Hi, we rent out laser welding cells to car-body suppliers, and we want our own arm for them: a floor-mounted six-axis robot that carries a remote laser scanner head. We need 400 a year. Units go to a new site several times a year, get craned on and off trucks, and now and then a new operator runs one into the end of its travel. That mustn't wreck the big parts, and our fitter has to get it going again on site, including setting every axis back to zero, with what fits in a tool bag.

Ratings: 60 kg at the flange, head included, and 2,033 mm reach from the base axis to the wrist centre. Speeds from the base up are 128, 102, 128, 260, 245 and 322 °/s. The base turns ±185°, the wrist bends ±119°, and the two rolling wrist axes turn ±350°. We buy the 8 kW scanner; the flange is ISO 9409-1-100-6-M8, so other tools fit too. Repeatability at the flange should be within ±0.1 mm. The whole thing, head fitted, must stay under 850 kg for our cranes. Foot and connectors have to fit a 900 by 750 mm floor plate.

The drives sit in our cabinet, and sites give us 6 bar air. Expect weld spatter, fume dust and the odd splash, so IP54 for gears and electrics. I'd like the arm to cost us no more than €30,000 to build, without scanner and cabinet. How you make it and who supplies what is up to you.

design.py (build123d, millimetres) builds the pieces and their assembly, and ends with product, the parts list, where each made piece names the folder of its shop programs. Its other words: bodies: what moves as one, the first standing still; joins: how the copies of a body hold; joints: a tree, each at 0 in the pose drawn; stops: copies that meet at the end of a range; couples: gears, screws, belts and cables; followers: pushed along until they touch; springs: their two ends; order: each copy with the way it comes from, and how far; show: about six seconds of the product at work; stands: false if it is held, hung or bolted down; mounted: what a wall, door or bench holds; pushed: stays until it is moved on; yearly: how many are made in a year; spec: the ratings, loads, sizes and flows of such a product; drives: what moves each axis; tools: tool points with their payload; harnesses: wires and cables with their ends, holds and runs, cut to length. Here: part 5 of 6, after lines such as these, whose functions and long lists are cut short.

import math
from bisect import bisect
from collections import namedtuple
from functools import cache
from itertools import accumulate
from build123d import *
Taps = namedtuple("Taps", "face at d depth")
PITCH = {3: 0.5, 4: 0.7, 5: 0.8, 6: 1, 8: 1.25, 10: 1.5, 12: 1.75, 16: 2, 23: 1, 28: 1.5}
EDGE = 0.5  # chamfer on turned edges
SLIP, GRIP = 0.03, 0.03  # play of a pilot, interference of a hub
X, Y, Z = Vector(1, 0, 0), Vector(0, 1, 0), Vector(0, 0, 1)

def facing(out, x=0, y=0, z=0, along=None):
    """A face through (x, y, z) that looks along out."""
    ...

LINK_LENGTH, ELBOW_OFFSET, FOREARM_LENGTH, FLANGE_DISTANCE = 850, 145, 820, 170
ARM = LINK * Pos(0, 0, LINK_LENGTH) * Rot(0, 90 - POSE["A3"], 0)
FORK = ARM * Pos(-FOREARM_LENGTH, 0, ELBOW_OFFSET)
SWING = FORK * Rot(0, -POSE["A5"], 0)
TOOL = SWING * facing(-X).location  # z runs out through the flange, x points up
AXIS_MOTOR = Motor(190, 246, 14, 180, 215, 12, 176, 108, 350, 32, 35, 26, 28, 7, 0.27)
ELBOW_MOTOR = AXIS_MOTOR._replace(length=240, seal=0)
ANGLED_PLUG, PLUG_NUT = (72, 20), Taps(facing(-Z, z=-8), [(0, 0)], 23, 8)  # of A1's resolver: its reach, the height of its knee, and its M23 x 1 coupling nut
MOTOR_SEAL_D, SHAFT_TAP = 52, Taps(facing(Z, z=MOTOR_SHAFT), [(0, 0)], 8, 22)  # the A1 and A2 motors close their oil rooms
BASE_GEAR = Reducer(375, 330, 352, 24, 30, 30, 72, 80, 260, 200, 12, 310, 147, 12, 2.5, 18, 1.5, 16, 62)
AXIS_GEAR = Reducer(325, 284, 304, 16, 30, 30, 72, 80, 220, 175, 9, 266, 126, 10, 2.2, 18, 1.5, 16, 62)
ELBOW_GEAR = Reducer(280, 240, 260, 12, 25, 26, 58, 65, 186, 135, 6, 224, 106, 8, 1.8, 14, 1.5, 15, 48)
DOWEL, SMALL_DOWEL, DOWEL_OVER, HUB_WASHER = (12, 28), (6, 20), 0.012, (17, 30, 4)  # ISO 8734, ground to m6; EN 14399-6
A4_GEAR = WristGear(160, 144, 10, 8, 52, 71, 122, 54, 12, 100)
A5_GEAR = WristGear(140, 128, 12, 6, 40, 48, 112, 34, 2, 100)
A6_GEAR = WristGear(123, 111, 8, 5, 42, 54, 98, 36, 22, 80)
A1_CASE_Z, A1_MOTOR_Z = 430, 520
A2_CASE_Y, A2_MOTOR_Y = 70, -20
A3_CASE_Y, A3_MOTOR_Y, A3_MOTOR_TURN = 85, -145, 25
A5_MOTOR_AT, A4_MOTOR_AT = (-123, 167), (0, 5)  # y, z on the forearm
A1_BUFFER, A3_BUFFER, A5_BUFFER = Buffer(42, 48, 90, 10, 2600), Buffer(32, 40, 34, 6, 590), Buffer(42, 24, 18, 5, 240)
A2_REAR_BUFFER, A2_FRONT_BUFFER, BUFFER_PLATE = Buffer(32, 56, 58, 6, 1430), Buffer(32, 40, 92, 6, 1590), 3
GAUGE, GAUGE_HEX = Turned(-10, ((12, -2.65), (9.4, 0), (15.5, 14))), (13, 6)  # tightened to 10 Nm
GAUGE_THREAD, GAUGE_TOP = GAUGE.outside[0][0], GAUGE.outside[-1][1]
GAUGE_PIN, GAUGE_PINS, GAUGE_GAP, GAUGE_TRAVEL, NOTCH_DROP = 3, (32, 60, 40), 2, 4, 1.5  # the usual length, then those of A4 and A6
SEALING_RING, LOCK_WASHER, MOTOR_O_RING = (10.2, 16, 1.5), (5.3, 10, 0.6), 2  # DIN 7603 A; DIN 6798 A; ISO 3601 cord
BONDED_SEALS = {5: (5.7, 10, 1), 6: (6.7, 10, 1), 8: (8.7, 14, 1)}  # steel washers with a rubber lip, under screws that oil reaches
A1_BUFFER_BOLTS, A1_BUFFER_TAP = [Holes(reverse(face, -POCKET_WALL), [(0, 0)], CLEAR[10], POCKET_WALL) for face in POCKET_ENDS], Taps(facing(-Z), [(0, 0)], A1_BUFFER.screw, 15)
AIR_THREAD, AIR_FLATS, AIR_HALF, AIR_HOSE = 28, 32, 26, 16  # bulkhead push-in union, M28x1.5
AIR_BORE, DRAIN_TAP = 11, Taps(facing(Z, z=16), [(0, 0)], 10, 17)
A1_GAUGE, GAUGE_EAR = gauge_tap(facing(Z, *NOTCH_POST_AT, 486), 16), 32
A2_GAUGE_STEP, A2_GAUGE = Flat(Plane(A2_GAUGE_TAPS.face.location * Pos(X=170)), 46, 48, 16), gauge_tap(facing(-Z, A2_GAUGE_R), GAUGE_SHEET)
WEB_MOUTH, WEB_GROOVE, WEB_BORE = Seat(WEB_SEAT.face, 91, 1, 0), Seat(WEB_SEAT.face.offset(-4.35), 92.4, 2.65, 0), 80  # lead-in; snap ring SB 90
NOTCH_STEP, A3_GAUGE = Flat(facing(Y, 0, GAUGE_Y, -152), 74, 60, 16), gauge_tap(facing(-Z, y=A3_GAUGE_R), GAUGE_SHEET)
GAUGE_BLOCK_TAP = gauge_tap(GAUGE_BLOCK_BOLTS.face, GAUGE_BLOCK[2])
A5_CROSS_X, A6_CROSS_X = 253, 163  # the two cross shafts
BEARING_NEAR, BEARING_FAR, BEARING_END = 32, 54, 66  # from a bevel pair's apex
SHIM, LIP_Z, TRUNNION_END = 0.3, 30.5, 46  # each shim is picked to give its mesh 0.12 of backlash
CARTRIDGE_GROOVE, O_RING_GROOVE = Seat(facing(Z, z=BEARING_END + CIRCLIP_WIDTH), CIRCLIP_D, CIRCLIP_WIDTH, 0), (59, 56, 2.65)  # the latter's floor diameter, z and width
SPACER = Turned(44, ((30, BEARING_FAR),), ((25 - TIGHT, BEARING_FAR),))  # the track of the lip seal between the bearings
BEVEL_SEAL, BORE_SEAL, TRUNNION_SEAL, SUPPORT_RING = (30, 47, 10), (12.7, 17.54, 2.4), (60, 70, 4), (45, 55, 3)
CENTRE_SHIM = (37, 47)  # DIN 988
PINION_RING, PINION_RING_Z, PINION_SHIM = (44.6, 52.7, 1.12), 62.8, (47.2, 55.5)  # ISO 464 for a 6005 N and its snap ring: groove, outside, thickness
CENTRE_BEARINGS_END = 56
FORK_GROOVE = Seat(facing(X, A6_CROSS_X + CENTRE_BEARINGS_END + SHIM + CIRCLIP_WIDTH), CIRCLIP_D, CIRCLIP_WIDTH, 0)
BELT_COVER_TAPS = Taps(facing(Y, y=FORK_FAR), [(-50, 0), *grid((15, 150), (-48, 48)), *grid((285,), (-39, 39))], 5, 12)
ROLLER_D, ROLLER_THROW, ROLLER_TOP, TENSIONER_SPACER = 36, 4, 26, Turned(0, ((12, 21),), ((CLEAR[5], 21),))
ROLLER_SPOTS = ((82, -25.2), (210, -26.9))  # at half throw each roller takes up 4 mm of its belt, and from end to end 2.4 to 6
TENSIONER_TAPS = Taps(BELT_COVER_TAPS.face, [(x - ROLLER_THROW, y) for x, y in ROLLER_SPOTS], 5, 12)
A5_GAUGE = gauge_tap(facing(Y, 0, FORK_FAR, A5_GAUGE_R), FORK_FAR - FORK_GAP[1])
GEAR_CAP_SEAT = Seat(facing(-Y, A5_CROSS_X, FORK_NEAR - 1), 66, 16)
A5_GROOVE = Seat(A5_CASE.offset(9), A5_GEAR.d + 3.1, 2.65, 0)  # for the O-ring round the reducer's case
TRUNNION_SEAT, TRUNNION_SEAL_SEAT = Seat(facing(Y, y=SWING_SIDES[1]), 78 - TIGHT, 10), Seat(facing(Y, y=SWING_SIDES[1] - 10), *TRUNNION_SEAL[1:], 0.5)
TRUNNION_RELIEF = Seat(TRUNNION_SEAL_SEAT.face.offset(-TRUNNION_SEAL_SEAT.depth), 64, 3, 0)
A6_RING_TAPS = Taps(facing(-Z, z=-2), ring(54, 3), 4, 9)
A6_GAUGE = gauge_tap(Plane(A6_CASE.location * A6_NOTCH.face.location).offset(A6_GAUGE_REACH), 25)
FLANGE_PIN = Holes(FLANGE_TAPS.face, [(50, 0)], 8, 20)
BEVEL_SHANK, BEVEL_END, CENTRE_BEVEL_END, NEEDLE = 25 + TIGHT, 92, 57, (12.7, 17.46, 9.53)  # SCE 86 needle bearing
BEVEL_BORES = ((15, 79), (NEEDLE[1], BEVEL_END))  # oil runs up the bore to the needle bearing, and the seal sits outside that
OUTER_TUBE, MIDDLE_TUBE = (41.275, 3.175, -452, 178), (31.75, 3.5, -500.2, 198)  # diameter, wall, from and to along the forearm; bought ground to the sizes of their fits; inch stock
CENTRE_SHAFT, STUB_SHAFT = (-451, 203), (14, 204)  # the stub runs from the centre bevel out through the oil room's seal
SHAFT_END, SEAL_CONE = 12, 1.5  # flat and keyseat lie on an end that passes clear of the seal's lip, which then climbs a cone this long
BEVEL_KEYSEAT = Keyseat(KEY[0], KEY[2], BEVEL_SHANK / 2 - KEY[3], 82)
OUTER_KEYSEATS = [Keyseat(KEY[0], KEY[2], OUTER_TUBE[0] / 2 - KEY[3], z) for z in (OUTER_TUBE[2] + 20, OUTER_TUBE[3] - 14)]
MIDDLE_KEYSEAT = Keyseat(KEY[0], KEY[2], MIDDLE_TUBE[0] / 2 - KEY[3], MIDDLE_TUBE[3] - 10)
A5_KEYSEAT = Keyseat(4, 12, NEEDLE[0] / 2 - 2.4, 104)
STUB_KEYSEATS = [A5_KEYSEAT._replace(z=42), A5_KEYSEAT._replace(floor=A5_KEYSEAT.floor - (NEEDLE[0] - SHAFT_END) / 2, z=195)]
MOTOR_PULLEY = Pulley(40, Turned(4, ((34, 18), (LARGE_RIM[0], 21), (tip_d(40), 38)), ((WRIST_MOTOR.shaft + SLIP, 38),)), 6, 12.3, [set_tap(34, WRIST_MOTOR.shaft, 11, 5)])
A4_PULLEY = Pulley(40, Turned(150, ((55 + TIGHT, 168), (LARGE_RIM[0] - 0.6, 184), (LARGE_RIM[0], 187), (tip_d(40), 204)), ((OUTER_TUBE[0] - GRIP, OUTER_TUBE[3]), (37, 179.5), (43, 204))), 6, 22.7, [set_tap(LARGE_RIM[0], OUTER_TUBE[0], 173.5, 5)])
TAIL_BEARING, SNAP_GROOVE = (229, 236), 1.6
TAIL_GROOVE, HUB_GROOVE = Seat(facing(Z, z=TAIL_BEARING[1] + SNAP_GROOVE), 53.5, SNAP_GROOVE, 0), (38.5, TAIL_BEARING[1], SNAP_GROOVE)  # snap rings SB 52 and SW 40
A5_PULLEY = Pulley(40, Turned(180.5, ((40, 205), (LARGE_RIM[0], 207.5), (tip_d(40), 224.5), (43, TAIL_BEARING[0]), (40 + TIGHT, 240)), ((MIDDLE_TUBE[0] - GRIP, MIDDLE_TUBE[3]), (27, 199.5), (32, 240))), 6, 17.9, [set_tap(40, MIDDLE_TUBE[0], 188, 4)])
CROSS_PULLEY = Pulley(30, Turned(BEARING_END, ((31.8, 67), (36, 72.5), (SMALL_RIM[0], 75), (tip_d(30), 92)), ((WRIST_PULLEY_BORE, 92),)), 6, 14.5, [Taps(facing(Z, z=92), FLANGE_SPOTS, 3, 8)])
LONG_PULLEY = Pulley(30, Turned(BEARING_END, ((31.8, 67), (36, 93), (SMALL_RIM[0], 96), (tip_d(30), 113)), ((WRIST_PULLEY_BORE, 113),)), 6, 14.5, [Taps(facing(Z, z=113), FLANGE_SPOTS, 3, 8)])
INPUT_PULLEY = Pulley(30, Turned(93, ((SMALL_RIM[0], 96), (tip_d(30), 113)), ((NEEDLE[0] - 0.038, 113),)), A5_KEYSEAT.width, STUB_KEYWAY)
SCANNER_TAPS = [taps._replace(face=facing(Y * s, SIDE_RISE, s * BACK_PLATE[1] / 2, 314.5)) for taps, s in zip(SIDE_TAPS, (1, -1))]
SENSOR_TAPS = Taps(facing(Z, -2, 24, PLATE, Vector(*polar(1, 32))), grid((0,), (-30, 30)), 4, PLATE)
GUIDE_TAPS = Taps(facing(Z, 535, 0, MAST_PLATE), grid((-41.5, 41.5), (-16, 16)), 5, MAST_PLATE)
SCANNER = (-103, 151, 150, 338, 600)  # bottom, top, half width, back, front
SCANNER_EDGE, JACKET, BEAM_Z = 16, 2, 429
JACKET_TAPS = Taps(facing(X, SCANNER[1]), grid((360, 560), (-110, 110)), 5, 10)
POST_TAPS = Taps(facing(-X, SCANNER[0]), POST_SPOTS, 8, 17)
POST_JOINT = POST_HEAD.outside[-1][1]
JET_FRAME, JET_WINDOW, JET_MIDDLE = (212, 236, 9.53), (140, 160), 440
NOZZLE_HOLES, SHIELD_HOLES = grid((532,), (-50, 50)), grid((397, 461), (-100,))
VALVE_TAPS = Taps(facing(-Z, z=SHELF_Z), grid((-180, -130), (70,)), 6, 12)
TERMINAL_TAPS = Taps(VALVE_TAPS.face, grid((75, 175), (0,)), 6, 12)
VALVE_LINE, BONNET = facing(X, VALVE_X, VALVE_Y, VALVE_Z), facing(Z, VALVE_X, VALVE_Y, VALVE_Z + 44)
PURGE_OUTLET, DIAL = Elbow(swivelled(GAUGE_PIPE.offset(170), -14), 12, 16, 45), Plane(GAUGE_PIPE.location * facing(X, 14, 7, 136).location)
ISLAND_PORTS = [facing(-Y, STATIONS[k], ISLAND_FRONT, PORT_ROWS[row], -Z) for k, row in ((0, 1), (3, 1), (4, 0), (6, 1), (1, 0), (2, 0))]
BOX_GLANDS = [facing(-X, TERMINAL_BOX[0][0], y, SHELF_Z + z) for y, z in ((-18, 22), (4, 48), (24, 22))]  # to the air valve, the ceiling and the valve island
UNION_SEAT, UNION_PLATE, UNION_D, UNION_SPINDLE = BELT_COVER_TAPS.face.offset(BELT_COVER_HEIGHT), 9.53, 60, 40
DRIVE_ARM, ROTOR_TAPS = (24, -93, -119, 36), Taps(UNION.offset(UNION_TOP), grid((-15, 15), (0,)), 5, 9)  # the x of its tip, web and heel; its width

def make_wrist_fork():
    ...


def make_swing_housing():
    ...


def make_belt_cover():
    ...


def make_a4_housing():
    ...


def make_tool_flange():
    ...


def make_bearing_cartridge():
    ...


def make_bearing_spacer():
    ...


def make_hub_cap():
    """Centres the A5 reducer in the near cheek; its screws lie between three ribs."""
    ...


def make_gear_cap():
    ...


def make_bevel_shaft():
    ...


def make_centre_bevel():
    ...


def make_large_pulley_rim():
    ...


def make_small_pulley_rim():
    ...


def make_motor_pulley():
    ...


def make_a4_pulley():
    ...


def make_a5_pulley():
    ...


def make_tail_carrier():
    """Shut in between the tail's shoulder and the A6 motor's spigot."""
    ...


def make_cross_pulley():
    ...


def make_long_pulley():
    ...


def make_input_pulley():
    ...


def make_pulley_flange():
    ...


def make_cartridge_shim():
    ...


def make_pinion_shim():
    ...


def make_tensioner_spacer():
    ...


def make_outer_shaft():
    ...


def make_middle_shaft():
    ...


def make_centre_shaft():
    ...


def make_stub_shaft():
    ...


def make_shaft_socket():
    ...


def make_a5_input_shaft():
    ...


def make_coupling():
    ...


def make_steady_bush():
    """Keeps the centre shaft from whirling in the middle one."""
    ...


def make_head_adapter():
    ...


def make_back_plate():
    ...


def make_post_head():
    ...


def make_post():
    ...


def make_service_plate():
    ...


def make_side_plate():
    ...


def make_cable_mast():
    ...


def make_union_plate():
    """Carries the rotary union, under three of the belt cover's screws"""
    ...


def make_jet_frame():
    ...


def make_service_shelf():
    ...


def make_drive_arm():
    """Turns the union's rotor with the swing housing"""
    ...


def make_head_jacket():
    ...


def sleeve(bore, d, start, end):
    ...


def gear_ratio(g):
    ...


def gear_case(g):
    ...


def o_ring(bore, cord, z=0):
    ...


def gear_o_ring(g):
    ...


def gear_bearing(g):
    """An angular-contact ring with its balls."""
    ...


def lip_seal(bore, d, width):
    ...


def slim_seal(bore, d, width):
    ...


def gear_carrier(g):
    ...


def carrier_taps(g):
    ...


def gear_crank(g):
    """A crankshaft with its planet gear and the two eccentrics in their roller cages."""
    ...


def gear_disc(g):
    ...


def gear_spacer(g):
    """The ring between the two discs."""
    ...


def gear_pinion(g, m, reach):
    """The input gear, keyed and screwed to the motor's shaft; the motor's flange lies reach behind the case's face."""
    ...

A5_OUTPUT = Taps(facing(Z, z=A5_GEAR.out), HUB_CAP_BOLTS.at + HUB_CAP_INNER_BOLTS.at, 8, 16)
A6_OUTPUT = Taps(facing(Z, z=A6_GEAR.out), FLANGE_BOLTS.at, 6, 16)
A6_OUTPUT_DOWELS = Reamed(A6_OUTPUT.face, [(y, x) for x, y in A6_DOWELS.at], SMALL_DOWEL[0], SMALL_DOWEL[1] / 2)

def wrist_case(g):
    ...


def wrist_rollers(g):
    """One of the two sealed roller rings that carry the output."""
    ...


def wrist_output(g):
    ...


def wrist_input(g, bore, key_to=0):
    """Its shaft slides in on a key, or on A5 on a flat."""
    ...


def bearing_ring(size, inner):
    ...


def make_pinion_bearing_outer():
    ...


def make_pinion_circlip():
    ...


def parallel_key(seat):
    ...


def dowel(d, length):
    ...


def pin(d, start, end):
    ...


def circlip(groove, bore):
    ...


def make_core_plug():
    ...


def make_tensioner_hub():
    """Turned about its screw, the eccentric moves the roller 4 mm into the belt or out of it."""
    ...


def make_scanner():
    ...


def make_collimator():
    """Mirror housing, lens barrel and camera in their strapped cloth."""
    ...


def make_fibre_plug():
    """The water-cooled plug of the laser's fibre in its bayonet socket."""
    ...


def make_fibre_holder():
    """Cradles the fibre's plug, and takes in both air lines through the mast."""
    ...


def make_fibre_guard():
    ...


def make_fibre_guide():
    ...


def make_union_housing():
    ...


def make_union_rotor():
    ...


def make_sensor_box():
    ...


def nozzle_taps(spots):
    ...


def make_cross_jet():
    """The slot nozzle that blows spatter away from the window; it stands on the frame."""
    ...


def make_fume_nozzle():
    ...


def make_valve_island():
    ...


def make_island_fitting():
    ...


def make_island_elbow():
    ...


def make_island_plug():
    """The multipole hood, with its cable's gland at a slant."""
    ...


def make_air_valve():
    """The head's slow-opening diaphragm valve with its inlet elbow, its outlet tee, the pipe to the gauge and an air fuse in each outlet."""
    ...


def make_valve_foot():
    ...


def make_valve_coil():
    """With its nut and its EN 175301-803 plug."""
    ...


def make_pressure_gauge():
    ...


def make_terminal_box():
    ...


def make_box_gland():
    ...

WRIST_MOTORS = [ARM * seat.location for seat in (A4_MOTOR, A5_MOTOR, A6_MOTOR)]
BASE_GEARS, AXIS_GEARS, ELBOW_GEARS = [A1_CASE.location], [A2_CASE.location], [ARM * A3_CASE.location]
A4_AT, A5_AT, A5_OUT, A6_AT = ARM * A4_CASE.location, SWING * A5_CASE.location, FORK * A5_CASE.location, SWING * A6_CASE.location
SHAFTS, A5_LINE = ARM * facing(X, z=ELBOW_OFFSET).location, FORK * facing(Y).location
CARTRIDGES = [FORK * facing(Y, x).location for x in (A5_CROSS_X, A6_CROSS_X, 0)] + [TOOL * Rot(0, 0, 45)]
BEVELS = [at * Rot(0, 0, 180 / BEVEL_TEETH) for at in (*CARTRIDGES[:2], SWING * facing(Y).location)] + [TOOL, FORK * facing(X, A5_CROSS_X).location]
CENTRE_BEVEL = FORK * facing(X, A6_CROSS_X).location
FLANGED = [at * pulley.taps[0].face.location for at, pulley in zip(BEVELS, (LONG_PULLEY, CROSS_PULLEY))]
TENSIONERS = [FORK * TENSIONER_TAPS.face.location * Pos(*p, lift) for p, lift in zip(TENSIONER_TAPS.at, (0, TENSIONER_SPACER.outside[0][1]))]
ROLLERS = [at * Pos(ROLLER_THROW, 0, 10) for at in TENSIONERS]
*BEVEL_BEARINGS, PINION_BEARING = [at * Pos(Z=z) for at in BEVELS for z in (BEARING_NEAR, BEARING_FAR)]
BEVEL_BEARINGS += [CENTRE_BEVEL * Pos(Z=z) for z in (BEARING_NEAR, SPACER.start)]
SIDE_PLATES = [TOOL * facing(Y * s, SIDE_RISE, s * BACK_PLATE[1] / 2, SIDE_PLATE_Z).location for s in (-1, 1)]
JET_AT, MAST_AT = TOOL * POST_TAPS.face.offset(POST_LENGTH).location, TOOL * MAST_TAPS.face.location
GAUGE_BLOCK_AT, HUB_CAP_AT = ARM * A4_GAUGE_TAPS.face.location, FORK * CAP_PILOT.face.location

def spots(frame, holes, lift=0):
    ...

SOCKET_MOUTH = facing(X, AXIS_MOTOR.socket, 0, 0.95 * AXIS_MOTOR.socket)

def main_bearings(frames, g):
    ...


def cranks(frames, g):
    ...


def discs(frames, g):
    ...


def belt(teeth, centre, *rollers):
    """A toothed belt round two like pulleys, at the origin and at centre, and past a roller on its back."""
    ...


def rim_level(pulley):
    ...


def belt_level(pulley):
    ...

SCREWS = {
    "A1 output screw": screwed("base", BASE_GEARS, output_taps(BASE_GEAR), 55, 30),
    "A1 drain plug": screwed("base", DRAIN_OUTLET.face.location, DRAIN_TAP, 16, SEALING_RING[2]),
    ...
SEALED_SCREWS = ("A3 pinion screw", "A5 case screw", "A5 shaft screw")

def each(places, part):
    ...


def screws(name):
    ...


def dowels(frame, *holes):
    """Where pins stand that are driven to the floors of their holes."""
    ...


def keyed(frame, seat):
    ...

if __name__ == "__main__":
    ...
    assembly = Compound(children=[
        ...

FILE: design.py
        *each(BASE_GEARS, gear_carrier(BASE_GEAR)),  # Base reducer carrier
        *each(cranks(BASE_GEARS, BASE_GEAR), gear_crank(BASE_GEAR)),  # Base reducer crank
        *each(discs(BASE_GEARS, BASE_GEAR), gear_disc(BASE_GEAR)),  # Base reducer disc
        *each(BASE_GEARS, gear_spacer(BASE_GEAR)),  # Base reducer spacer
        *each(BASE_GEARS, gear_pinion(BASE_GEAR, AXIS_MOTOR, A1_MOTOR_Z - A1_CASE_Z)),  # Base reducer pinion
        *each(AXIS_GEARS, gear_case(AXIS_GEAR)),  # Axis reducer pin ring
        *each(AXIS_GEARS, gear_o_ring(AXIS_GEAR)),  # Axis reducer O-ring
        *each(main_bearings(AXIS_GEARS, AXIS_GEAR), gear_bearing(AXIS_GEAR)),  # Axis reducer bearing
        *each([at * Pos(Z=AXIS_GEAR.nose - 11) for at in AXIS_GEARS], lip_seal(AXIS_GEAR.hub, AXIS_GEAR.race, 10)),  # Axis reducer seal
        *each(AXIS_GEARS, gear_carrier(AXIS_GEAR)),  # Axis reducer carrier
        *each(cranks(AXIS_GEARS, AXIS_GEAR), gear_crank(AXIS_GEAR)),  # Axis reducer crank
        *each(discs(AXIS_GEARS, AXIS_GEAR), gear_disc(AXIS_GEAR)),  # Axis reducer disc
        *each(AXIS_GEARS, gear_spacer(AXIS_GEAR)),  # Axis reducer spacer
        *each(AXIS_GEARS, gear_pinion(AXIS_GEAR, AXIS_MOTOR, A2_CASE_Y - A2_MOTOR_Y)),  # Axis reducer pinion
        *each(ELBOW_GEARS, gear_case(ELBOW_GEAR)),  # Elbow reducer pin ring
        *each(ELBOW_GEARS, gear_o_ring(ELBOW_GEAR)),  # Elbow reducer O-ring
        *each(main_bearings(ELBOW_GEARS, ELBOW_GEAR), gear_bearing(ELBOW_GEAR)),  # Elbow reducer bearing
        *each([at * Pos(Z=ELBOW_GEAR.nose - 11) for at in ELBOW_GEARS], lip_seal(ELBOW_GEAR.hub, ELBOW_GEAR.race, 10)),  # Elbow reducer seal
        *each(ELBOW_GEARS, gear_carrier(ELBOW_GEAR)),  # Elbow reducer carrier
        *each(cranks(ELBOW_GEARS, ELBOW_GEAR), gear_crank(ELBOW_GEAR)),  # Elbow reducer crank
        *each(discs(ELBOW_GEARS, ELBOW_GEAR), gear_disc(ELBOW_GEAR)),  # Elbow reducer disc
        *each(ELBOW_GEARS, gear_spacer(ELBOW_GEAR)),  # Elbow reducer spacer
        *each(ELBOW_GEARS, gear_pinion(ELBOW_GEAR, ELBOW_MOTOR, A3_CASE_Y - A3_MOTOR_Y)),  # Elbow reducer pinion
        A4_AT * wrist_case(A4_GEAR),  # A4 reducer case-1
        *each([A4_AT, A4_AT * Pos(Z=A4_GEAR.case - 10)], wrist_rollers(A4_GEAR)),  # A4 reducer bearing
        A4_AT * wrist_output(A4_GEAR),  # A4 reducer output-1
        A4_AT * wrist_input(A4_GEAR, OUTER_TUBE[0], A4_PULLEY.key_to),  # A4 reducer input-1
        A5_AT * wrist_case(A5_GEAR),  # A5 reducer case-1
        SWING * A5_GROOVE.face.offset(-A5_GROOVE.depth / 2).location * o_ring(A5_GEAR.d, MOTOR_O_RING),  # A5 O-ring-1
        *each([A5_AT, A5_AT * Pos(Z=A5_GEAR.case - 10)], wrist_rollers(A5_GEAR)),  # A5 reducer bearing
        A5_OUT * wrist_output(A5_GEAR),  # A5 reducer output-1
        A5_OUT * wrist_input(A5_GEAR, SHAFT_END),  # A5 reducer input-1
        A6_AT * wrist_case(A6_GEAR),  # A6 reducer case-1
        *each([A6_AT, A6_AT * Pos(Z=A6_GEAR.case - 10)], wrist_rollers(A6_GEAR)),  # A6 reducer bearing
        A6_AT * wrist_output(A6_GEAR),  # A6 reducer output-1
        A6_AT * wrist_input(A6_GEAR, BEVEL_SHANK, CROSS_PULLEY.key_to),  # A6 reducer input-1
        SHAFTS * make_outer_shaft(),  # Outer shaft-1
        SHAFTS * make_middle_shaft(),  # Middle shaft-1
        SHAFTS * make_centre_shaft(),  # Centre shaft-1
        SHAFTS * make_a4_pulley(),  # A4 pulley-1
        SHAFTS * make_a5_pulley(),  # A5 pulley-1
        SHAFTS * make_tail_carrier(),  # Tail carrier-1
        SHAFTS * TAIL_GROOVE.face.location * circlip(TAIL_GROOVE, TAIL_GROOVE.d - 4.6),  # Carrier circlip-1
        SHAFTS * TAIL_GROOVE.face.location * circlip(TAIL_GROOVE._replace(d=HUB_GROOVE[0] + 4.6), HUB_GROOVE[0]),  # Hub circlip-1
        SHAFTS * Pos(Z=sum(CENTRE_SHAFT) / 2) * make_steady_bush(),  # Steady bush-1
        *each(WRIST_MOTORS[:2], make_motor_pulley()),  # Motor pulley
        *each([at * rim_level(p) for at, p in zip((*WRIST_MOTORS[:2], SHAFTS, SHAFTS), (MOTOR_PULLEY, MOTOR_PULLEY, A4_PULLEY, A5_PULLEY))], make_large_pulley_rim()),  # Large pulley rim
        *each([at * rim_level(p) for at, p in zip((*BEVELS[:3], A5_LINE), (LONG_PULLEY, CROSS_PULLEY, CROSS_PULLEY, INPUT_PULLEY))], make_small_pulley_rim()),  # Small pulley rim
        WRIST_MOTORS[2] * make_coupling(),  # Coupling-1
        SHAFTS * belt_level(A4_PULLEY) * belt(A4_PULLEY.teeth, (A4_MOTOR_AT[1] - ELBOW_OFFSET, -A4_MOTOR_AT[0])),  # A4 motor belt-1
        SHAFTS * belt_level(A5_PULLEY) * belt(A5_PULLEY.teeth, (A5_MOTOR_AT[1] - ELBOW_OFFSET, -A5_MOTOR_AT[0])),  # A5 motor belt-1
        A4_AT * make_a4_housing(),  # A4 housing-1
        FORK * make_wrist_fork(),  # Wrist fork-1
        HUB_CAP_AT * make_hub_cap(),  # Hub cap-1
        FORK * GEAR_CAP_SEAT.face.location * make_gear_cap(),  # Gear cap-1
        FORK * BELT_COVER_TAPS.face.location * make_belt_cover(),  # Belt cover-1
        *each(CARTRIDGES, make_bearing_cartridge()),  # Bearing cartridge
        *each(BEVELS, make_bevel_shaft()),  # Bevel shaft
        *each(BEVELS, make_bearing_spacer()),  # Bearing spacer
        CENTRE_BEVEL * make_centre_bevel(),  # Centre bevel-1
        CENTRE_BEVEL * make_stub_shaft(),  # Stub shaft-1
        CENTRE_BEVEL * make_shaft_socket(),  # Shaft socket-1
        *each([at * Pos(Z=BEARING_END) for at in CARTRIDGES], make_cartridge_shim()),  # Cartridge shim
        *each([CARTRIDGES[k] * Pos(Z=O_RING_GROOVE[1] + O_RING_GROOVE[2] / 2) for k in (0, 1, 3)], o_ring(O_RING_GROOVE[0], MOTOR_O_RING)),  # Cartridge O-ring
        *each([at * Pos(Z=SPACER.start) for at in BEVELS], lip_seal(*BEVEL_SEAL)),  # Bevel seal
        *each([BEVELS[k] * Pos(Z=BEVEL_BORES[0][1]) for k in (0, 1, 3)], make_core_plug()),  # Core plug
        *each([BEVELS[k] * Pos(Z=BEVEL_END - EDGE - BORE_SEAL[2]) for k in (2, 4)], slim_seal(*BORE_SEAL)),  # Bore seal
        SWING * TRUNNION_RELIEF.face.location * slim_seal(*TRUNNION_SEAL),  # Trunnion seal-1
        BEVELS[4] * Pos(Z=BEARING_END) * sleeve(*SUPPORT_RING[:2], 0, SUPPORT_RING[2]),  # Support ring-1

        *each([BEVELS[4] * Pos(Z=z) for z in (PINION_RING_Z - SHIM, BEARING_END + SUPPORT_RING[2])], make_pinion_shim()),  # Pinion shim
        *each([CENTRE_BEVEL * Pos(Z=z) for z in (BEARING_NEAR - SHIM, CENTRE_BEARINGS_END)], sleeve(*CENTRE_SHIM, 0, SHIM)),  # Centre shim
        PINION_BEARING * bearing_ring("6005", True),  # Pinion bearing inner-1
        PINION_BEARING * make_pinion_bearing_outer(),  # Pinion bearing outer-1
        BEVELS[4] * Pos(Z=PINION_RING_Z) * make_pinion_circlip(),  # Pinion circlip-1
        *each(BEVEL_BEARINGS, bearing_ring("6005", True)),  # Bevel bearing inner
        *each(BEVEL_BEARINGS, bearing_ring("6005", False)),  # Bevel bearing outer
        *each([SHAFTS * Pos(Z=A4_PULLEY.blank.start)], bearing_ring("6011", True)),  # Outer shaft bearing inner
        *each([SHAFTS * Pos(Z=A4_PULLEY.blank.start)], bearing_ring("6011", False)),  # Outer shaft bearing outer
        *each([SHAFTS * Pos(Z=TAIL_BEARING[0])], bearing_ring("6808", True)),  # Middle shaft bearing inner
        *each([SHAFTS * Pos(Z=TAIL_BEARING[0])], bearing_ring("6808", False)),  # Middle shaft bearing outer
        *each([FORK * TRUNNION_SEAL_SEAT.face.location], bearing_ring("6812", True)),  # Trunnion bearing inner
        *each([FORK * TRUNNION_SEAL_SEAT.face.location], bearing_ring("6812", False)),  # Trunnion bearing outer
        *each([at * Pos(Z=BEVEL_BORES[0][1]) for at in BEVELS[2::2]], sleeve(NEEDLE[0] + 0.04, NEEDLE[1] + GRIP, 0, NEEDLE[2])),  # Needle bearing
        BEVELS[0] * make_long_pulley(),  # Long pulley-1
        *each(BEVELS[1:3], make_cross_pulley()),  # Cross pulley
        A5_LINE * make_input_pulley(),  # Input pulley-1
        A5_LINE * make_a5_input_shaft(),  # A5 input shaft-1
        A5_LINE * belt_level(LONG_PULLEY) * belt(LONG_PULLEY.teeth, (A5_CROSS_X, 0), ROLLER_SPOTS[1]),  # A5 wrist belt-1
        A5_LINE * belt_level(CROSS_PULLEY) * belt(CROSS_PULLEY.teeth, (A6_CROSS_X, 0), ROLLER_SPOTS[0]),  # A6 wrist belt-1
        *each(FLANGED, make_pulley_flange()),  # Pulley flange
        *each(TENSIONERS, make_tensioner_hub()),  # Tensioner hub
        *each(ROLLERS, sleeve(18.06, ROLLER_D, 0, 15.5)),  # Tensioner roller
        spots(FORK, TENSIONER_TAPS)[1] * make_tensioner_spacer(),  # Tensioner spacer-1
        *each([at * CARTRIDGE_GROOVE.face.location for at in CARTRIDGES] + [FORK * FORK_GROOVE.face.location], circlip(CARTRIDGE_GROOVE, 42)),  # Circlip
        ARM * WEB_GROOVE.face.location * circlip(WEB_GROOVE, 85.6),  # Large circlip-1
        *each([keyed(at, BEVEL_KEYSEAT) for at in BEVELS] + [keyed(SHAFTS, seat) for seat in (*OUTER_KEYSEATS, MIDDLE_KEYSEAT)], parallel_key(BEVEL_KEYSEAT)),  # Key
        *each([keyed(A5_LINE, A5_KEYSEAT)] + [keyed(CENTRE_BEVEL, seat) for seat in STUB_KEYSEATS], parallel_key(A5_KEYSEAT)),  # Small key
        SWING * make_swing_housing(),  # Swing housing-1
        TOOL * make_tool_flange(),  # Tool flange-1
        *each(dowels(A6_AT, A6_OUTPUT_DOWELS), dowel(*SMALL_DOWEL)),  # A6 dowel
        TOOL * make_head_adapter(),  # Head adapter-1
        TOOL * make_back_plate(),  # Back plate-1
        TOOL * make_scanner(),  # Scanner-1
        TOOL * make_head_jacket(),  # Head jacket-1
        *each(spots(TOOL, FLANGE_PIN, -10), pin(FLANGE_PIN.d, 0, 28)),  # Flange dowel
        *each(SIDE_PLATES, make_side_plate()),  # Side plate
        SIDE_PLATES[0] * SENSOR_TAPS.face.location * make_sensor_box(),  # Sensor box-1
        MAST_AT * make_cable_mast(),  # Cable mast-1
        MAST_AT * GUIDE_TAPS.face.location * make_fibre_guide(),  # Fibre guide-1
        TOOL * make_collimator(),  # Collimator-1
        TOOL * make_fibre_holder(),  # Fibre holder-1
        TOOL * make_fibre_plug(),  # Fibre plug-1
        TOOL * make_fibre_guard(),  # Fibre guard-1
        TOOL * facing(-X, SCANNER[0], 0, BEAM_Z).location * pin(124, 8, 12),  # Protective glass-1
        *each(spots(TOOL, POST_TAPS), make_post()),  # Post
        *each(spots(TOOL, POST_TAPS), make_post_head()),  # Post head
        *each(spots(TOOL, POST_TAPS, 15) + spots(TOOL, POST_TAPS, POST_JOINT + 15), pin(POST_TAPS.d, -30, 0)),  # Post stud
        JET_AT * make_jet_frame(),  # Jet frame-1
        JET_AT * Rot(180, 0, 0) * make_cross_jet(),  # Cross jet-1
        JET_AT * Pos(Z=JET_FRAME[2]) * make_fume_nozzle(),  # Fume nozzle-1
        ARM * make_service_plate(),  # Service plate-1
        ARM * make_service_shelf(),  # Service shelf-1
        ARM * make_valve_island(),  # Valve island-1
        *each([ARM * port.location for port in ISLAND_PORTS[:4]], make_island_fitting()),  # Island fitting
        *each([ARM * port.location for port in ISLAND_PORTS[4:]], make_island_elbow()),  # Island elbow
        ARM * make_island_plug(),  # Island plug-1
        ARM * make_air_valve(),  # Air valve-1
        ARM * make_valve_foot(),  # Valve foot-1
        ARM * BONNET.location * make_valve_coil(),  # Valve coil-1
        ARM * DIAL.location * make_pressure_gauge(),  # Pressure gauge-1
        ARM * make_terminal_box(),  # Terminal box-1
        *each([ARM * face.location for face in BOX_GLANDS], make_box_gland()),  # Box gland
        FORK * UNION_SEAT.location * make_union_plate(),  # Union plate-1
        FORK * make_union_housing(),  # Union housing-1
        SWING * make_union_rotor(),  # Union rotor-1
        SWING * make_drive_arm(),  # Drive arm-1
        *screws("A1 output screw"),  # A1 output screw
        *screws("A1 drain plug"),  # A1 drain plug
        *screws("Panel screw"),  # Panel screw
        *screws("Motor inlet screw"),  # Motor inlet screw
        *screws("Data inlet screw"),  # Data inlet screw
        *screws("Base clip screw"),  # Base clip screw
        *screws("Base earth screw"),  # Base earth screw
        *screws("Earth bolt"),  # Earth bolt
        *screws("Link earth screw"),  # Link earth screw
        *screws("Dish clip screw"),  # Dish clip screw
        *screws("Drum screw"),  # Drum screw
        *screws("Drum tie screw"),  # Drum tie screw
        *screws("A1 case screw"),  # A1 case screw
        *screws("A2 case screw"),  # A2 case screw
        *screws("A1 motor screw"),  # A1 motor screw
        *screws("A2 motor screw"),  # A2 motor screw
        *screws("Column oil plug"),  # Column oil plug
        *screws("Thread plug"),  # Thread plug
        *screws("A2 stop screw"),  # A2 stop screw
        *screws("Stay screw"),  # Stay screw
        *screws("Column gland screw"),  # Column gland screw
        *screws("Clamp screw"),  # Clamp screw
        *screws("Box screw"),  # Box screw
        *screws("Board screw"),  # Board screw
        *screws("Lid screw"),  # Lid screw
        *screws("A2 output screw"),  # A2 output screw
        *screws("A3 output screw"),  # A3 output screw
        *screws("A2 level plug"),  # A2 level plug
        *screws("A3 oil plug"),  # A3 oil plug
        *screws("Link cover screw"),  # Link cover screw
        *screws("Link gland screw"),  # Link gland screw
        *screws("Hose elbow screw"),  # Hose elbow screw
        *screws("A3 case screw"),  # A3 case screw
        *screws("A3 motor screw"),  # A3 motor screw
        *screws("A4 motor screw"),  # A4 motor screw
        *screws("A5 motor screw"),  # A5 motor screw
        *screws("A6 motor screw"),  # A6 motor screw
        *screws("A4 case screw"),  # A4 case screw
        *screws("A3 stop screw"),  # A3 stop screw
        *screws("Notch screw"),  # Notch screw
        *screws("Gauge block screw"),  # Gauge block screw
        *screws("Forearm gland screw"),  # Forearm gland screw
        *screws("Clip screw"),  # Clip screw
        *screws("Service plate screw"),  # Service plate screw
        *screws("Island screw"),  # Island screw
        *screws("Shelf screw"),  # Shelf screw
        *screws("Valve screw"),  # Valve screw
        *screws("A4 output screw"),  # A4 output screw
        *screws("Cartridge screw"),  # Cartridge screw
        *screws("A5 output screw"),  # A5 output screw
        *screws("Belt cover screw"),  # Belt cover screw
        *screws("A6 tensioner screw"),  # A6 tensioner screw
        *screws("A5 tensioner screw"),  # A5 tensioner screw
        *screws("Long pulley screw"),  # Long pulley screw
        *screws("Cross pulley screw"),  # Cross pulley screw
        *screws("A4 motor set screw"),  # A4 motor set screw
        *screws("A5 motor set screw"),  # A5 motor set screw
        *screws("Coupling set screw"),  # Coupling set screw
        *screws("A4 pulley set screw"),  # A4 pulley set screw
        *screws("A5 pulley set screw"),  # A5 pulley set screw
        *screws("A5 case screw"),  # A5 case screw
        *screws("A6 case screw"),  # A6 case screw
        *screws("A6 cartridge screw"),  # A6 cartridge screw
        *screws("Flange screw"),  # Flange screw
        *screws("Head screw"),  # Head screw
        *screws("Mast screw"),  # Mast screw
        *screws("Side plate screw"),  # Side plate screw
        *screws("Scanner screw"),  # Scanner screw
        *screws("Sensor screw"),  # Sensor screw
        *screws("Jacket screw"),  # Jacket screw
        *screws("Frame screw"),  # Frame screw
        *screws("Cross jet screw"),  # Cross jet screw
        *screws("Fume nozzle screw"),  # Fume nozzle screw
        *screws("A1 buffer screw"),  # A1 buffer screw
        *screws("Notch post screw"),  # Notch post screw
        *screws("Door screw"),  # Door screw
        *screws("Dog screw"),  # Dog screw
        *screws("A1 pinion screw"),  # A1 pinion screw
        *screws("A2 pinion screw"),  # A2 pinion screw
        *screws("A3 pinion screw"),  # A3 pinion screw
        *screws("Gauge plate screw"),  # Gauge plate screw
        *screws("Wrist screw"),  # Wrist screw
        *screws("Forearm oil plug"),  # Forearm oil plug
        *screws("Fork oil plug"),  # Fork oil plug
        *screws("Swing oil plug"),  # Swing oil plug
        *screws("Socket set screw"),  # Socket set screw
        *screws("Notch ring screw"),  # Notch ring screw
        *screws("Tag screw"),  # Tag screw
        *screws("Bracket screw"),  # Bracket screw
        *screws("A2 buffer screw"),  # A2 buffer screw
        *screws("A3 buffer screw"),  # A3 buffer screw
        *screws("A5 buffer screw"),  # A5 buffer screw
        *screws("A5 shaft screw"),  # A5 shaft screw
        *screws("Union plate screw"),  # Union plate screw
        *screws("Union screw"),  # Union screw
        *screws("Drive arm screw"),  # Drive arm screw
        *screws("Union rotor screw"),  # Union rotor screw
        *screws("Guide screw"),  # Guide screw
    ])


# ================================================================ the product
def copies(name, *numbers):
    return [f"{name}-{n}" for n in numbers]


def threads(*taps):
    return [{"male": False, "d": t.d, "pitch": PITCH[t.d], "from": t.face.from_local_coords(p), "to": t.face.from_local_coords((*p, -t.depth))} for t in taps for p in t.at]


def stud(d, start, end):
    return [{"male": True, "d": d, "pitch": PITCH[d], "from": [0, 0, start], "to": [0, 0, end]}]


def way(frame, direction=Z):
    return (frame * Pos(direction)).position - frame.position


ORANGE, BLACK, GREY = "#ee6a30 paint", "#17181a paint", "#45464c paint"
IRON, CAST, ALU, STEEL, GEAR_STEEL, SHEET = "ductile iron", "aluminium A356", "aluminium 6061-T6", "steel C45", "case-hardening steel 16MnCr5", "steel DC01"
MADE = {
    "Base": (IRON, BLACK), "Cable drum": (SHEET, BLACK), "Connector panel": (SHEET, BLACK), "Rotating column": (IRON, ORANGE), "Converter box": (CAST, GREY), "Box lid": (CAST, GREY),
    "Converter board": ("FR4", "green plastic"), "Conduit stay": ("mild steel S235", BLACK), "Stop block": (STEEL, "zinc steel"), "Long stop block": ("mild steel S235", "zinc steel"),
    "Pulley flange": (SHEET, "zinc steel"), "Tensioner spacer": (STEEL, "blackened steel"), "Link arm": (CAST, ORANGE), "Link cover": ("mild steel S235", ORANGE),
    "Forearm": (CAST, ORANGE), "Notch plate": ("mild steel S235", "zinc steel"), "Gauge block": (ALU, "aluminium"), "Gauge cartridge": ("stainless steel 303", "stainless steel"),
    "Outer shaft": (STEEL, "blackened steel"), "Middle shaft": (STEEL, "blackened steel"), "Centre shaft": (STEEL, "blackened steel"), "Steady bush": ("acetal (POM)", "white plastic"),
    "Coupling": (STEEL, "blackened steel"), "A5 input shaft": ("hardened shaft steel", "steel"), "A4 housing": (ALU, ORANGE), "Wrist fork": (CAST, ORANGE), "Hub cap": (ALU, ORANGE),
    "Gear cap": (ALU, ORANGE), "Belt cover": (CAST, ORANGE), "Swing housing": (CAST, ORANGE), "Bearing cartridge": (STEEL, "blackened steel"), "Bearing spacer": (STEEL, "steel"),
    "Bevel shaft": (GEAR_STEEL, "steel"), "Centre bevel": (GEAR_STEEL, "steel"), "Tool flange": ("alloy steel 42CrMo4", "blackened steel"), "Head jacket": ("fabric", "#8c918d fabric"),
    "Side plate": (ALU, "#f1efe8 paint"), "Service shelf": (SHEET, "zinc steel"), "Box bracket": (SHEET, "zinc steel"), "Drive arm": (SHEET, "zinc steel"), "Cable mast": ("stainless steel 304", "stainless steel"),
    **dict.fromkeys(("Drum liner", "Door liner"), ("acetal (POM)", "black plastic")),
    "Drum door": (SHEET, BLACK), "Trailing stop": (STEEL, "blackened steel"), "Stop dog": (STEEL, "blackened steel"), "Gauge plate": ("mild steel S235", "zinc steel"), "Notch post": ("mild steel S235", "zinc steel"),
    **dict.fromkeys(("Notch pin", "Gauge collar", "A4 gauge cartridge"), ("stainless steel 303", "stainless steel")), "Gauge spring": ("stainless steel 304", "stainless steel"),
    "Stub shaft": ("hardened shaft steel", "steel"), "Shaft socket": (STEEL, "blackened steel"), **dict.fromkeys(("Cartridge shim", "Pinion shim"), ("stainless steel 304", "stainless steel")),
    **{f"{name} pulley": (ALU, "aluminium") for name in ("Motor", "A4", "A5", "Cross", "Long", "Input")},
    **{name: (ALU, "aluminium") for name in ("Head adapter", "Back plate", "Post", "Post head", "Jet frame", "Service plate", "Large pulley rim", "Small pulley rim", "A4 notch ring", "A6 notch ring", "Tail carrier", "Union plate")}}
PIECES = {name: {"folder": name.lower().replace(" ", "_"), "material": material, "finish": finish} for name, (material, finish) in MADE.items()}
PIECES["Gauge cartridge"]["threads"] = PIECES["A4 gauge cartridge"]["threads"] = stud(GAUGE_THREAD, GAUGE.outside[0][1], GAUGE.start)
for name, taps in (("Rotating column", A1_GAUGE), ("Gauge plate", A2_GAUGE), ("Notch plate", A3_GAUGE), ("Gauge block", GAUGE_BLOCK_TAP), ("Wrist fork", A5_GAUGE), ("Swing housing", A6_GAUGE)):
    PIECES[name]["threads"] = threads(taps)


def buy(sold_as, parts):
    """Lists a bought part, or the parts of one bought unit: name, material, finish, grams and tapped holes."""
    for name, material, finish, grams, *taps in parts:
        PIECES[name] = {"bought": sold_as, "material": material, "finish": finish, "grams": grams} | ({"threads": threads(*taps)} if taps else {})


BRIGHT, RUBBER, NYLON = ("steel", "steel"), ("rubber FKM", "black rubber"), ("PA6", "black plastic")
for name, rating, grams in (("Axis", "30 Nm 18 A at stall, 5.4 kW at 3400 rpm, brake 24 V 43 Nm, oil-tight flange with shaft seal", (5200, 11500, 6300, 2900, 300, 300, 90, 12)),
                            ("Elbow", "16 Nm 10 A at stall, 3.5 kW at 3000 rpm, brake 24 V 23 Nm", (4100, 6200, 3600, 2700, 300, 300, 90)),
                            ("Wrist", "3.6 Nm 3 A at stall, 1.3 kW at 4500 rpm, brake 24 V 5 Nm", (950, 2000, 950, 500, 100, 70, 50))):
    looks = {"frame": ("aluminium", "#26292f paint"), "stator": ("steel", "copper"), "rotor": BRIGHT, "brake": ("steel", "blackened steel"), "resolver": ("steel", "brass"), "bearing": BRIGHT, "socket": ("zinc", "zinc steel"), "seal": RUBBER}
    buy(f"AC servo motor 600 V {rating}, resolver", [(f"{name} motor {part}", *look, g, *[SHAFT_TAP] * (part == "rotor" and name != "Wrist")) for (part, look), g in zip(looks.items(), grams)])
PIECES["A1 resolver socket"] = PIECES["Axis motor socket"] | {"threads": [thread | {"male": True} for thread in threads(PLUG_NUT._replace(face=SOCKET_MOUTH))]}
for name, g, rating, grams in (("Base", BASE_GEAR, "size 500, 4900 Nm, tilting moment 11000 Nm", (13000, 18, 2400, 190, 25500, 1150, 6000, 260, 115)),
                               ("Axis", AXIS_GEAR, "size 380, 3724 Nm", (10500, 15, 1900, 160, 18000, 1150, 3700, 260, 95)), ("Elbow", ELBOW_GEAR, "size 160, 1568 Nm", (6500, 12, 1100, 120, 10800, 650, 2100, 800, 85))):
    looks = {"pin ring": BRIGHT, "O-ring": RUBBER, "bearing": BRIGHT, "seal": RUBBER, "carrier": ("steel", "blackened steel"), "crank": BRIGHT, "disc": BRIGHT, "pinion": BRIGHT, "spacer": BRIGHT}
    buy(f"cycloidal reducer {rating}, ratio {gear_ratio(g):.0f}", [(f"{name} reducer {part}", *look, n, *carrier_taps(g) * (part == "carrier")) for (part, look), n in zip(looks.items(), grams)])
for name, g, torque, grams, taps in (("A4", A4_GEAR, 420, (2900, 110, 4400, 500), []), ("A5", A5_GEAR, 270, (1500, 100, 3100, 260), [A5_OUTPUT]), ("A6", A6_GEAR, 150, (1250, 90, 2500, 290), [A6_OUTPUT, A6_RING_TAPS])):
    buy(f"sealed cycloidal bearing reducer size {g.d}, {torque} Nm, ratio {g.ratio}", [(f"{name} reducer {part}", *BRIGHT, n, *taps * (part == "output")) for part, n in zip(("case", "bearing", "output", "input"), grams)])
buy("laser scanner head 8 kW with collimator, 24 V", [("Scanner", "aluminium", "#55585a paint", 24000, *SCANNER_TAPS, POST_TAPS, JACKET_TAPS), ("Collimator", "aluminium", "#565c58 fabric", 3900),
                                                      ("Fibre holder", "aluminium", "#4a5456 paint", 800), ("Fibre plug", "aluminium", "#50525c paint", 300),
                                                      ("Fibre guard", "TPU", "#d9bf55 plastic", 120), ("Protective glass", "glass", "clear", 105)])
buy("slow-opening solenoid air valve G3/4 24 V 8 W with manifold, gauge and two air fuses, G1/2 and G1/4", [("Air valve", "brass", "brass", 2080), ("Valve foot", "aluminium", "#2e3030 paint", 200, VALVE_TAPS), ("Valve coil", "steel", "black plastic", 250), ("Pressure gauge", "steel", "white paint", 70)])
buy("valve terminal 6 stations 24 V 10 W, with fittings and multipole cable", [("Valve island", "aluminium", "#d6d7cf paint", 2150), ("Island fitting", "brass", "#5c5e5a plastic", 18), ("Island elbow", "brass", "#5c5e5a plastic", 16), ("Island plug", *NYLON, 45)])
buy("terminal box 150 x 96 x 76 IP65, with three M20 glands", [("Terminal box", "aluminium", "#c9c9bd paint", 720, TERMINAL_TAPS), ("Box gland", "PA6", "grey plastic", 10)])
buy("flanged rotary union for air, 2 passages G1/2, 10 bar, with pipe nipples and swivelling push-in elbows", [("Union housing", "aluminium", "aluminium", 520), ("Union rotor", "stainless steel 303", "stainless steel", 850, ROTOR_TAPS)])
buy("eccentric belt tension roller 36 x 16", [("Tensioner hub", *BRIGHT, 36), ("Tensioner roller", *BRIGHT, 80)])
for sold_as, *part in (
        ("split cable entry frame, size 10B", "Fibre guide", *NYLON, 55), ("angled M23 plug 12 pins", "Angled plug", "zinc", "#2b2d30 paint", 120, PLUG_NUT),
        ("window monitor 24 V 2 W", "Sensor box", "aluminium", "white paint", 280), ("cross-jet air knife 150 mm, slot 0.1 mm", "Cross jet", "aluminium", "aluminium", 450, nozzle_taps(NOZZLE_HOLES)),
        ("fume nozzle 96 mm", "Fume nozzle", "aluminium", "aluminium", 80, nozzle_taps(SHIELD_HOLES)), ("flanged hose elbow 16 to 19 mm", "Hose elbow", "aluminium", "aluminium", 170),
        ("modular heavy-duty bulkhead connector 24B 500 V, 12 pins 40 A, 24 pins 16 A and 2 leading earth contacts", "Motor inlet", "aluminium", "grey paint", 340), ("M23 flange socket 12 pins", "Data inlet", "zinc", "nickel", 45),
        ("split flanged conduit gland 40 mm", "Conduit gland", *NYLON, 50),
        ("hinged conduit clamp NW50 with side foot", "Conduit clamp", *NYLON, 45), ("conduit P-clip 40 mm", "Conduit clip", "steel", "zinc steel", 30), ("conduit P-clip 56 mm", "Loop clip", "steel", "zinc steel", 45),
        ("bulkhead push-in union for 16 mm hose, M28x1.5", "Air inlet", "brass", "nickel", 150), ("bulkhead nut M28x1.5", "Air inlet nut", "brass", "nickel", 14, Taps(facing(-Z), [(0, 0)], AIR_THREAD, 6)),
        ("circlip DIN 472 47x1.75", "Circlip", "spring steel", "blackened steel", 7), ("copper ring DIN 7603 A 10x16x1.5", "Copper washer", "copper", "copper", 1.6),
        ("serrated lock washer DIN 6798 A 5.3", "Earth lock washer", "spring steel", "zinc steel", 0.3),
        ("grommet 50 mm", "Grommet", "rubber NBR", "black rubber", 8), ("blind grommet 50 mm", "Belt plug", "rubber NBR", "black rubber", 14), ("lip seal DIN 3760 45x68x10", "A3 shaft seal", *RUBBER, 25),
        *((f"crash buffer {b.width}x{b.height}x{b.length} with steel plates, {b.joules} J in {round(0.52 * b.length)} mm", f"{name} buffer", "TPU", "black rubber", *rest) for name, b, *rest in (
            ("A1", A1_BUFFER, 290, A1_BUFFER_TAP), ("A2 rear", A2_REAR_BUFFER, 185), ("A2 front", A2_FRONT_BUFFER, 195), ("A3", A3_BUFFER, 95), ("A5", A5_BUFFER, 40))),
        ("hardened washer EN 14399-6 17x30x4", "Hub washer", "steel", "blackened steel", 15),
        ("hardened washer 6.4x14x2", "Motor washer", "steel", "zinc steel", 1.9), ("sintered bronze bush 3x8x4", "Gauge bush", "bronze", "bronze", 1.2),
        *((f"hardened dowel DIN 6325 3x{length}", name, *BRIGHT, round(length * 0.055, 1)) for name, length in zip(("Gauge pin", "A4 gauge pin", "A6 gauge pin"), GAUGE_PINS)),
        ("lip seal DIN 3760 30x47x10", "Bevel seal", *RUBBER, 14), ("lip seal 1/2 x 11/16 x 3/32 inch", "Bore seal", *RUBBER, 0.5), ("lip seal 60x70x4", "Trunnion seal", *RUBBER, 7),
        ("core plug 11/16 inch", "Core plug", "steel", "zinc steel", 4.5), ("support ring DIN 988 45x55x3", "Support ring", *BRIGHT, 18), ("circlip SB 90x2.5", "Large circlip", "spring steel", "blackened steel", 18),
        ("shim DIN 988 37x47x0.3", "Centre shim", *BRIGHT, 1.6), ("circlip DIN 5417 SP 47", "Pinion circlip", "spring steel", "blackened steel", 5.3),
        ("circlip SB 52x1.5", "Carrier circlip", "spring steel", "blackened steel", 4), ("circlip SW 40x1.5", "Hub circlip", "spring steel", "blackened steel", 3.3),
        ("hose nipple M10 for 10 mm hose", "Drain nipple", "brass", "nickel", 30), ("bulkhead union M16 for 10 mm hose", "Drain outlet", "brass", "nickel", 65, DRAIN_TAP),
        ("bulkhead lock nut M16", "Drain outlet nut", "brass", "nickel", 9, Taps(facing(-Z), [(0, 0)], 16, 5)),
        ("split EMC cable entry 40 mm for 7 cables, IP65", "Cable entry", "TPE", "black rubber", 22), ("split sealing grommet 50 mm for 8 cables, IP64", "Sealing grommet", "rubber NBR", "black rubber", 12),
        ("needle bearing SCE86", "Needle bearing", *BRIGHT, 6), ("parallel key DIN 6885 6x4x14", "Key", *BRIGHT, 2.4),
        ("parallel key DIN 6885 4x4x12", "Small key", *BRIGHT, 1.4), ("timing belt HTD 480-5M-15", "A4 motor belt", "rubber CR", "black rubber", 28), ("timing belt HTD 450-5M-15", "A5 motor belt", "rubber CR", "black rubber", 26),
        ("timing belt HTD 660-5M-15", "A5 wrist belt", "rubber CR", "black rubber", 38), ("timing belt HTD 480-5M-15, oil-proof", "A6 wrist belt", "rubber NBR", "black rubber", 28)):
    buy(sold_as, [part])
for name, grams in zip(SEALED_SCREWS, (0.6, 0.25, 0.3)):
    buy("bonded seal {}x{}x{}, steel and FKM".format(*BONDED_SEALS[SCREWS[name].d]), [(f"{name} seal", "steel", "zinc steel", grams)])
for name, d, length in (("Air inlet", AIR_THREAD, 20), ("Drain outlet", 16, 16), ("Drain nipple", 10, 10)):
    PIECES[name].setdefault("threads", []).extend(stud(d, 0, -length))
for name in ("Circlip", "Large circlip", "Carrier circlip", "Hub circlip", "Pinion circlip"):
    PIECES[name]["flexible"] = True
# Cap screws are of class 10.9. Every screw is set in threadlocker, and lid, covers and caps on flange sealant; neither is drawn
PIECES |= {name: {"bought": f"{s.standard} M{s.d}x{s.length}"} for name, s in SCREWS.items()}
BEARING_TYPES = {"Bevel": "6005", "Pinion": "6005 N", "Outer shaft": "6011 C3", "Middle shaft": "6808 C3", "Trunnion": "6812"}  # N has a groove for the snap ring; C3 where an aluminium hub grows when warm
PIECES |= {f"{name} bearing {ring_}": {"bought": f"BEARING {size}", "material": "steel", "finish": "steel"} for name, size in BEARING_TYPES.items() for ring_ in ("inner", "outer")}
PIECES |= {"Drum nut": {"bought": "ISO4032 M6"}, "Inlet nut": {"bought": "ISO4032 M4"}, "Motor O-ring": {"bought": "ORING 180x2"}, "Flange dowel": {"bought": "ISO2338 8x28"}, "Post stud": {"bought": "ROD M8x30"},
           "Cartridge O-ring": {"bought": "ORING 59x2"}, "A5 O-ring": {"bought": "ORING 140x2"},
           **{f"{name} dowel": {"bought": "hardened dowel ISO8734 {}x{}".format(*size), "material": "steel", "finish": "steel"} for name, size in (("Stop", DOWEL), ("Hub", DOWEL), *((name, SMALL_DOWEL) for name in ("Wrist", "Head", "Notch post", "A6")))}}


SOCKET_NAMES = {"Axis": ["Axis motor socket-1", "A1 resolver socket-1", *copies("Axis motor socket", 2, 3)], "Elbow": copies("Elbow motor socket", 1, 2), "Wrist": copies("Wrist motor socket", *range(1, 7))}


def motor_case(name, k):
    return [f"{name} motor {part}-{k}" for part in ("frame", "stator", "brake", "resolver")] + copies(f"{name} motor bearing", 2 * k - 1, 2 * k) + SOCKET_NAMES[name][2 * k - 2:2 * k] + [f"Axis motor seal-{k}"] * (name == "Axis")


def motor(name, k):
    return motor_case(name, k) + [f"{name} motor rotor-{k}"]


def reducer_case(name, k):
    return [f"{name} reducer {part}-{k}" for part in ("pin ring", "O-ring", "seal")] + copies(f"{name} reducer bearing", 2 * k - 1, 2 * k)


def reducer(name, k):
    return reducer_case(name, k) + [*(f"{name} reducer {part}-{k}" for part in ("carrier", "spacer")), *copies(f"{name} reducer crank", 3 * k - 2, 3 * k - 1, 3 * k), *copies(f"{name} reducer disc", 2 * k - 1, 2 * k)]

def wrist_unit(name, *parts):
    return [f"{name} reducer case-1", *copies(f"{name} reducer bearing", 1, 2), *(f"{name} reducer {part}-1" for part in parts)]


SCANNER_UNIT = ["Scanner-1", "Collimator-1", "Fibre holder-1", "Fibre plug-1", "Fibre guard-1", "Protective glass-1"]
VALVE_UNIT, TERMINAL_UNIT = ["Air valve-1", "Valve foot-1", "Valve coil-1", "Pressure gauge-1"], ["Terminal box-1", *copies("Box gland", 1, 2, 3)]
ISLAND_UNIT = ["Valve island-1", "Island plug-1", *copies("Island fitting", 1, 2, 3, 4), *copies("Island elbow", 1, 2)]
BODIES = {
    "base": ["Base-1", "Cable drum-1", "Drum door-1", "Drum liner-1", "Door liner-1", "Connector panel-1", "Motor inlet-1", "Data inlet-1", "Air inlet-1", "Air inlet nut-1", "Drain nipple-1", "Drain outlet-1", "Drain outlet nut-1", "Notch post-1",
             "Loop clip-1", "Earth lock washer-1", "Base reducer carrier-1", *copies("A1 buffer", 1, 2), *copies("Drum nut", *range(1, 8)), *copies("Inlet nut", 1, 2, 3, 4)],
    "column": ["Rotating column-1", "Converter box-1", "Box lid-1", "Box bracket-1", "Converter board-1", "Conduit stay-1", "Conduit clamp-3", "Loop clip-2", "Long stop block-1", "A2 rear buffer-1", "A2 front buffer-1", "Stop dog-1", "Gauge plate-1", "Angled plug-1",
               *motor_case("Axis", 1), *motor_case("Axis", 2), *reducer_case("Base", 1), *reducer_case("Axis", 1), *(c for name in ("Conduit gland", "Conduit clamp", "Motor O-ring") for c in copies(name, 1, 2))],
    "link": ["Link arm-1", "Hose elbow-1", "Earth lock washer-2", "Axis reducer carrier-1", "Elbow reducer carrier-1", *copies("Link cover", 1, 2, 3, 4), *copies("Conduit gland", 3, 4), *copies("Hub washer", *range(1, 16))],
    "forearm": ["Forearm-1", "Notch plate-1", "Gauge block-1", "Conduit clip-1", "Conduit gland-5", "Stop block-1", "A4 housing-1", "Service plate-1", "Service shelf-1", "Large circlip-1",
                *ISLAND_UNIT, *VALVE_UNIT, *TERMINAL_UNIT, "Outer shaft bearing outer-1", "Tail carrier-1", "Carrier circlip-1", "Middle shaft bearing outer-1", *copies("A3 buffer", 1, 2), *copies("Motor washer", *range(1, 9)),
                *motor_case("Elbow", 1), *reducer_case("Elbow", 1), *wrist_unit("A4"), *(c for k in (1, 2, 3) for c in motor_case("Wrist", k))],
    "fork": ["Wrist fork-1", "Hub cap-1", "Belt cover-1", "Union plate-1", "Union housing-1", "A4 reducer output-1", "A5 reducer output-1", "A4 notch ring-1", "Support ring-1", "Trunnion bearing inner-1", "Tensioner spacer-1", *copies("Circlip", 1, 2, 3, 5),
             *copies("Bearing cartridge", 1, 2, 3), *copies("Cartridge shim", 1, 2, 3), *copies("Bevel bearing outer", *range(1, 7), 9, 10, 11), "Pinion bearing outer-1", "Pinion circlip-1",
             *(c for name in ("A5 buffer", "Tensioner hub", "Cartridge O-ring", "Pinion shim", "Centre shim") for c in copies(name, 1, 2))],
    "swing": ["Swing housing-1", "Drive arm-1", "Union rotor-1", "Bearing cartridge-4", "Cartridge shim-4", "Cartridge O-ring-3", "A5 O-ring-1", "Circlip-4", *copies("Bevel bearing outer", 7, 8), *wrist_unit("A5"), *wrist_unit("A6")],
    "trailing stop": ["Trailing stop-1"],
    "tool": ["Tool flange-1", "A6 reducer output-1", "A6 notch ring-1", "Head adapter-1", "Back plate-1", "Head jacket-1", "Sensor box-1", "Cable mast-1", "Fibre guide-1", "Jet frame-1", "Cross jet-1", "Fume nozzle-1", *SCANNER_UNIT,
             *copies("Side plate", 1, 2), *copies("Post", 1, 2, 3, 4), *copies("Post head", 1, 2, 3, 4), *copies("Post stud", *range(1, 9))],
    "A4 shaft": ["A4 reducer input-1", "Outer shaft-1"], "A4 rotor": ["Wrist motor rotor-1", "Motor pulley-1"], "A6 roller": ["Tensioner roller-1"], "A5 roller": ["Tensioner roller-2"],
    "A5 input": ["A5 reducer input-1", "A5 input shaft-1"], "A5 cross shaft": ["Bevel shaft-1", "Pulley flange-1"], "A5 shaft": ["Bevel shaft-5", "Middle shaft-1", "Hub circlip-1"], "A5 rotor": ["Wrist motor rotor-2", "Motor pulley-2"],
    "A6 input": ["Bevel shaft-4", "A6 reducer input-1"], "A6 idler": ["Bevel shaft-3"], "A6 cross shaft": ["Bevel shaft-2", "Pulley flange-2"], "A6 rotor": ["Wrist motor rotor-3", "Coupling-1", "Centre bevel-1", "Shaft socket-1"]}
BEVEL_COPIES = [*copies("Bevel shaft", 1, 2, 3, 4, 5), "Centre bevel-1"]
BEVEL_PULLEYS = ("Long pulley-1", "Cross pulley-1", "Cross pulley-2")
IN_BEVELS = (["Core plug-1"], ["Core plug-2"], ["Needle bearing-1", "Bore seal-1"], ["Core plug-3"], ["Needle bearing-2", "Bore seal-2"])  # what closes each bevel shaft's bore
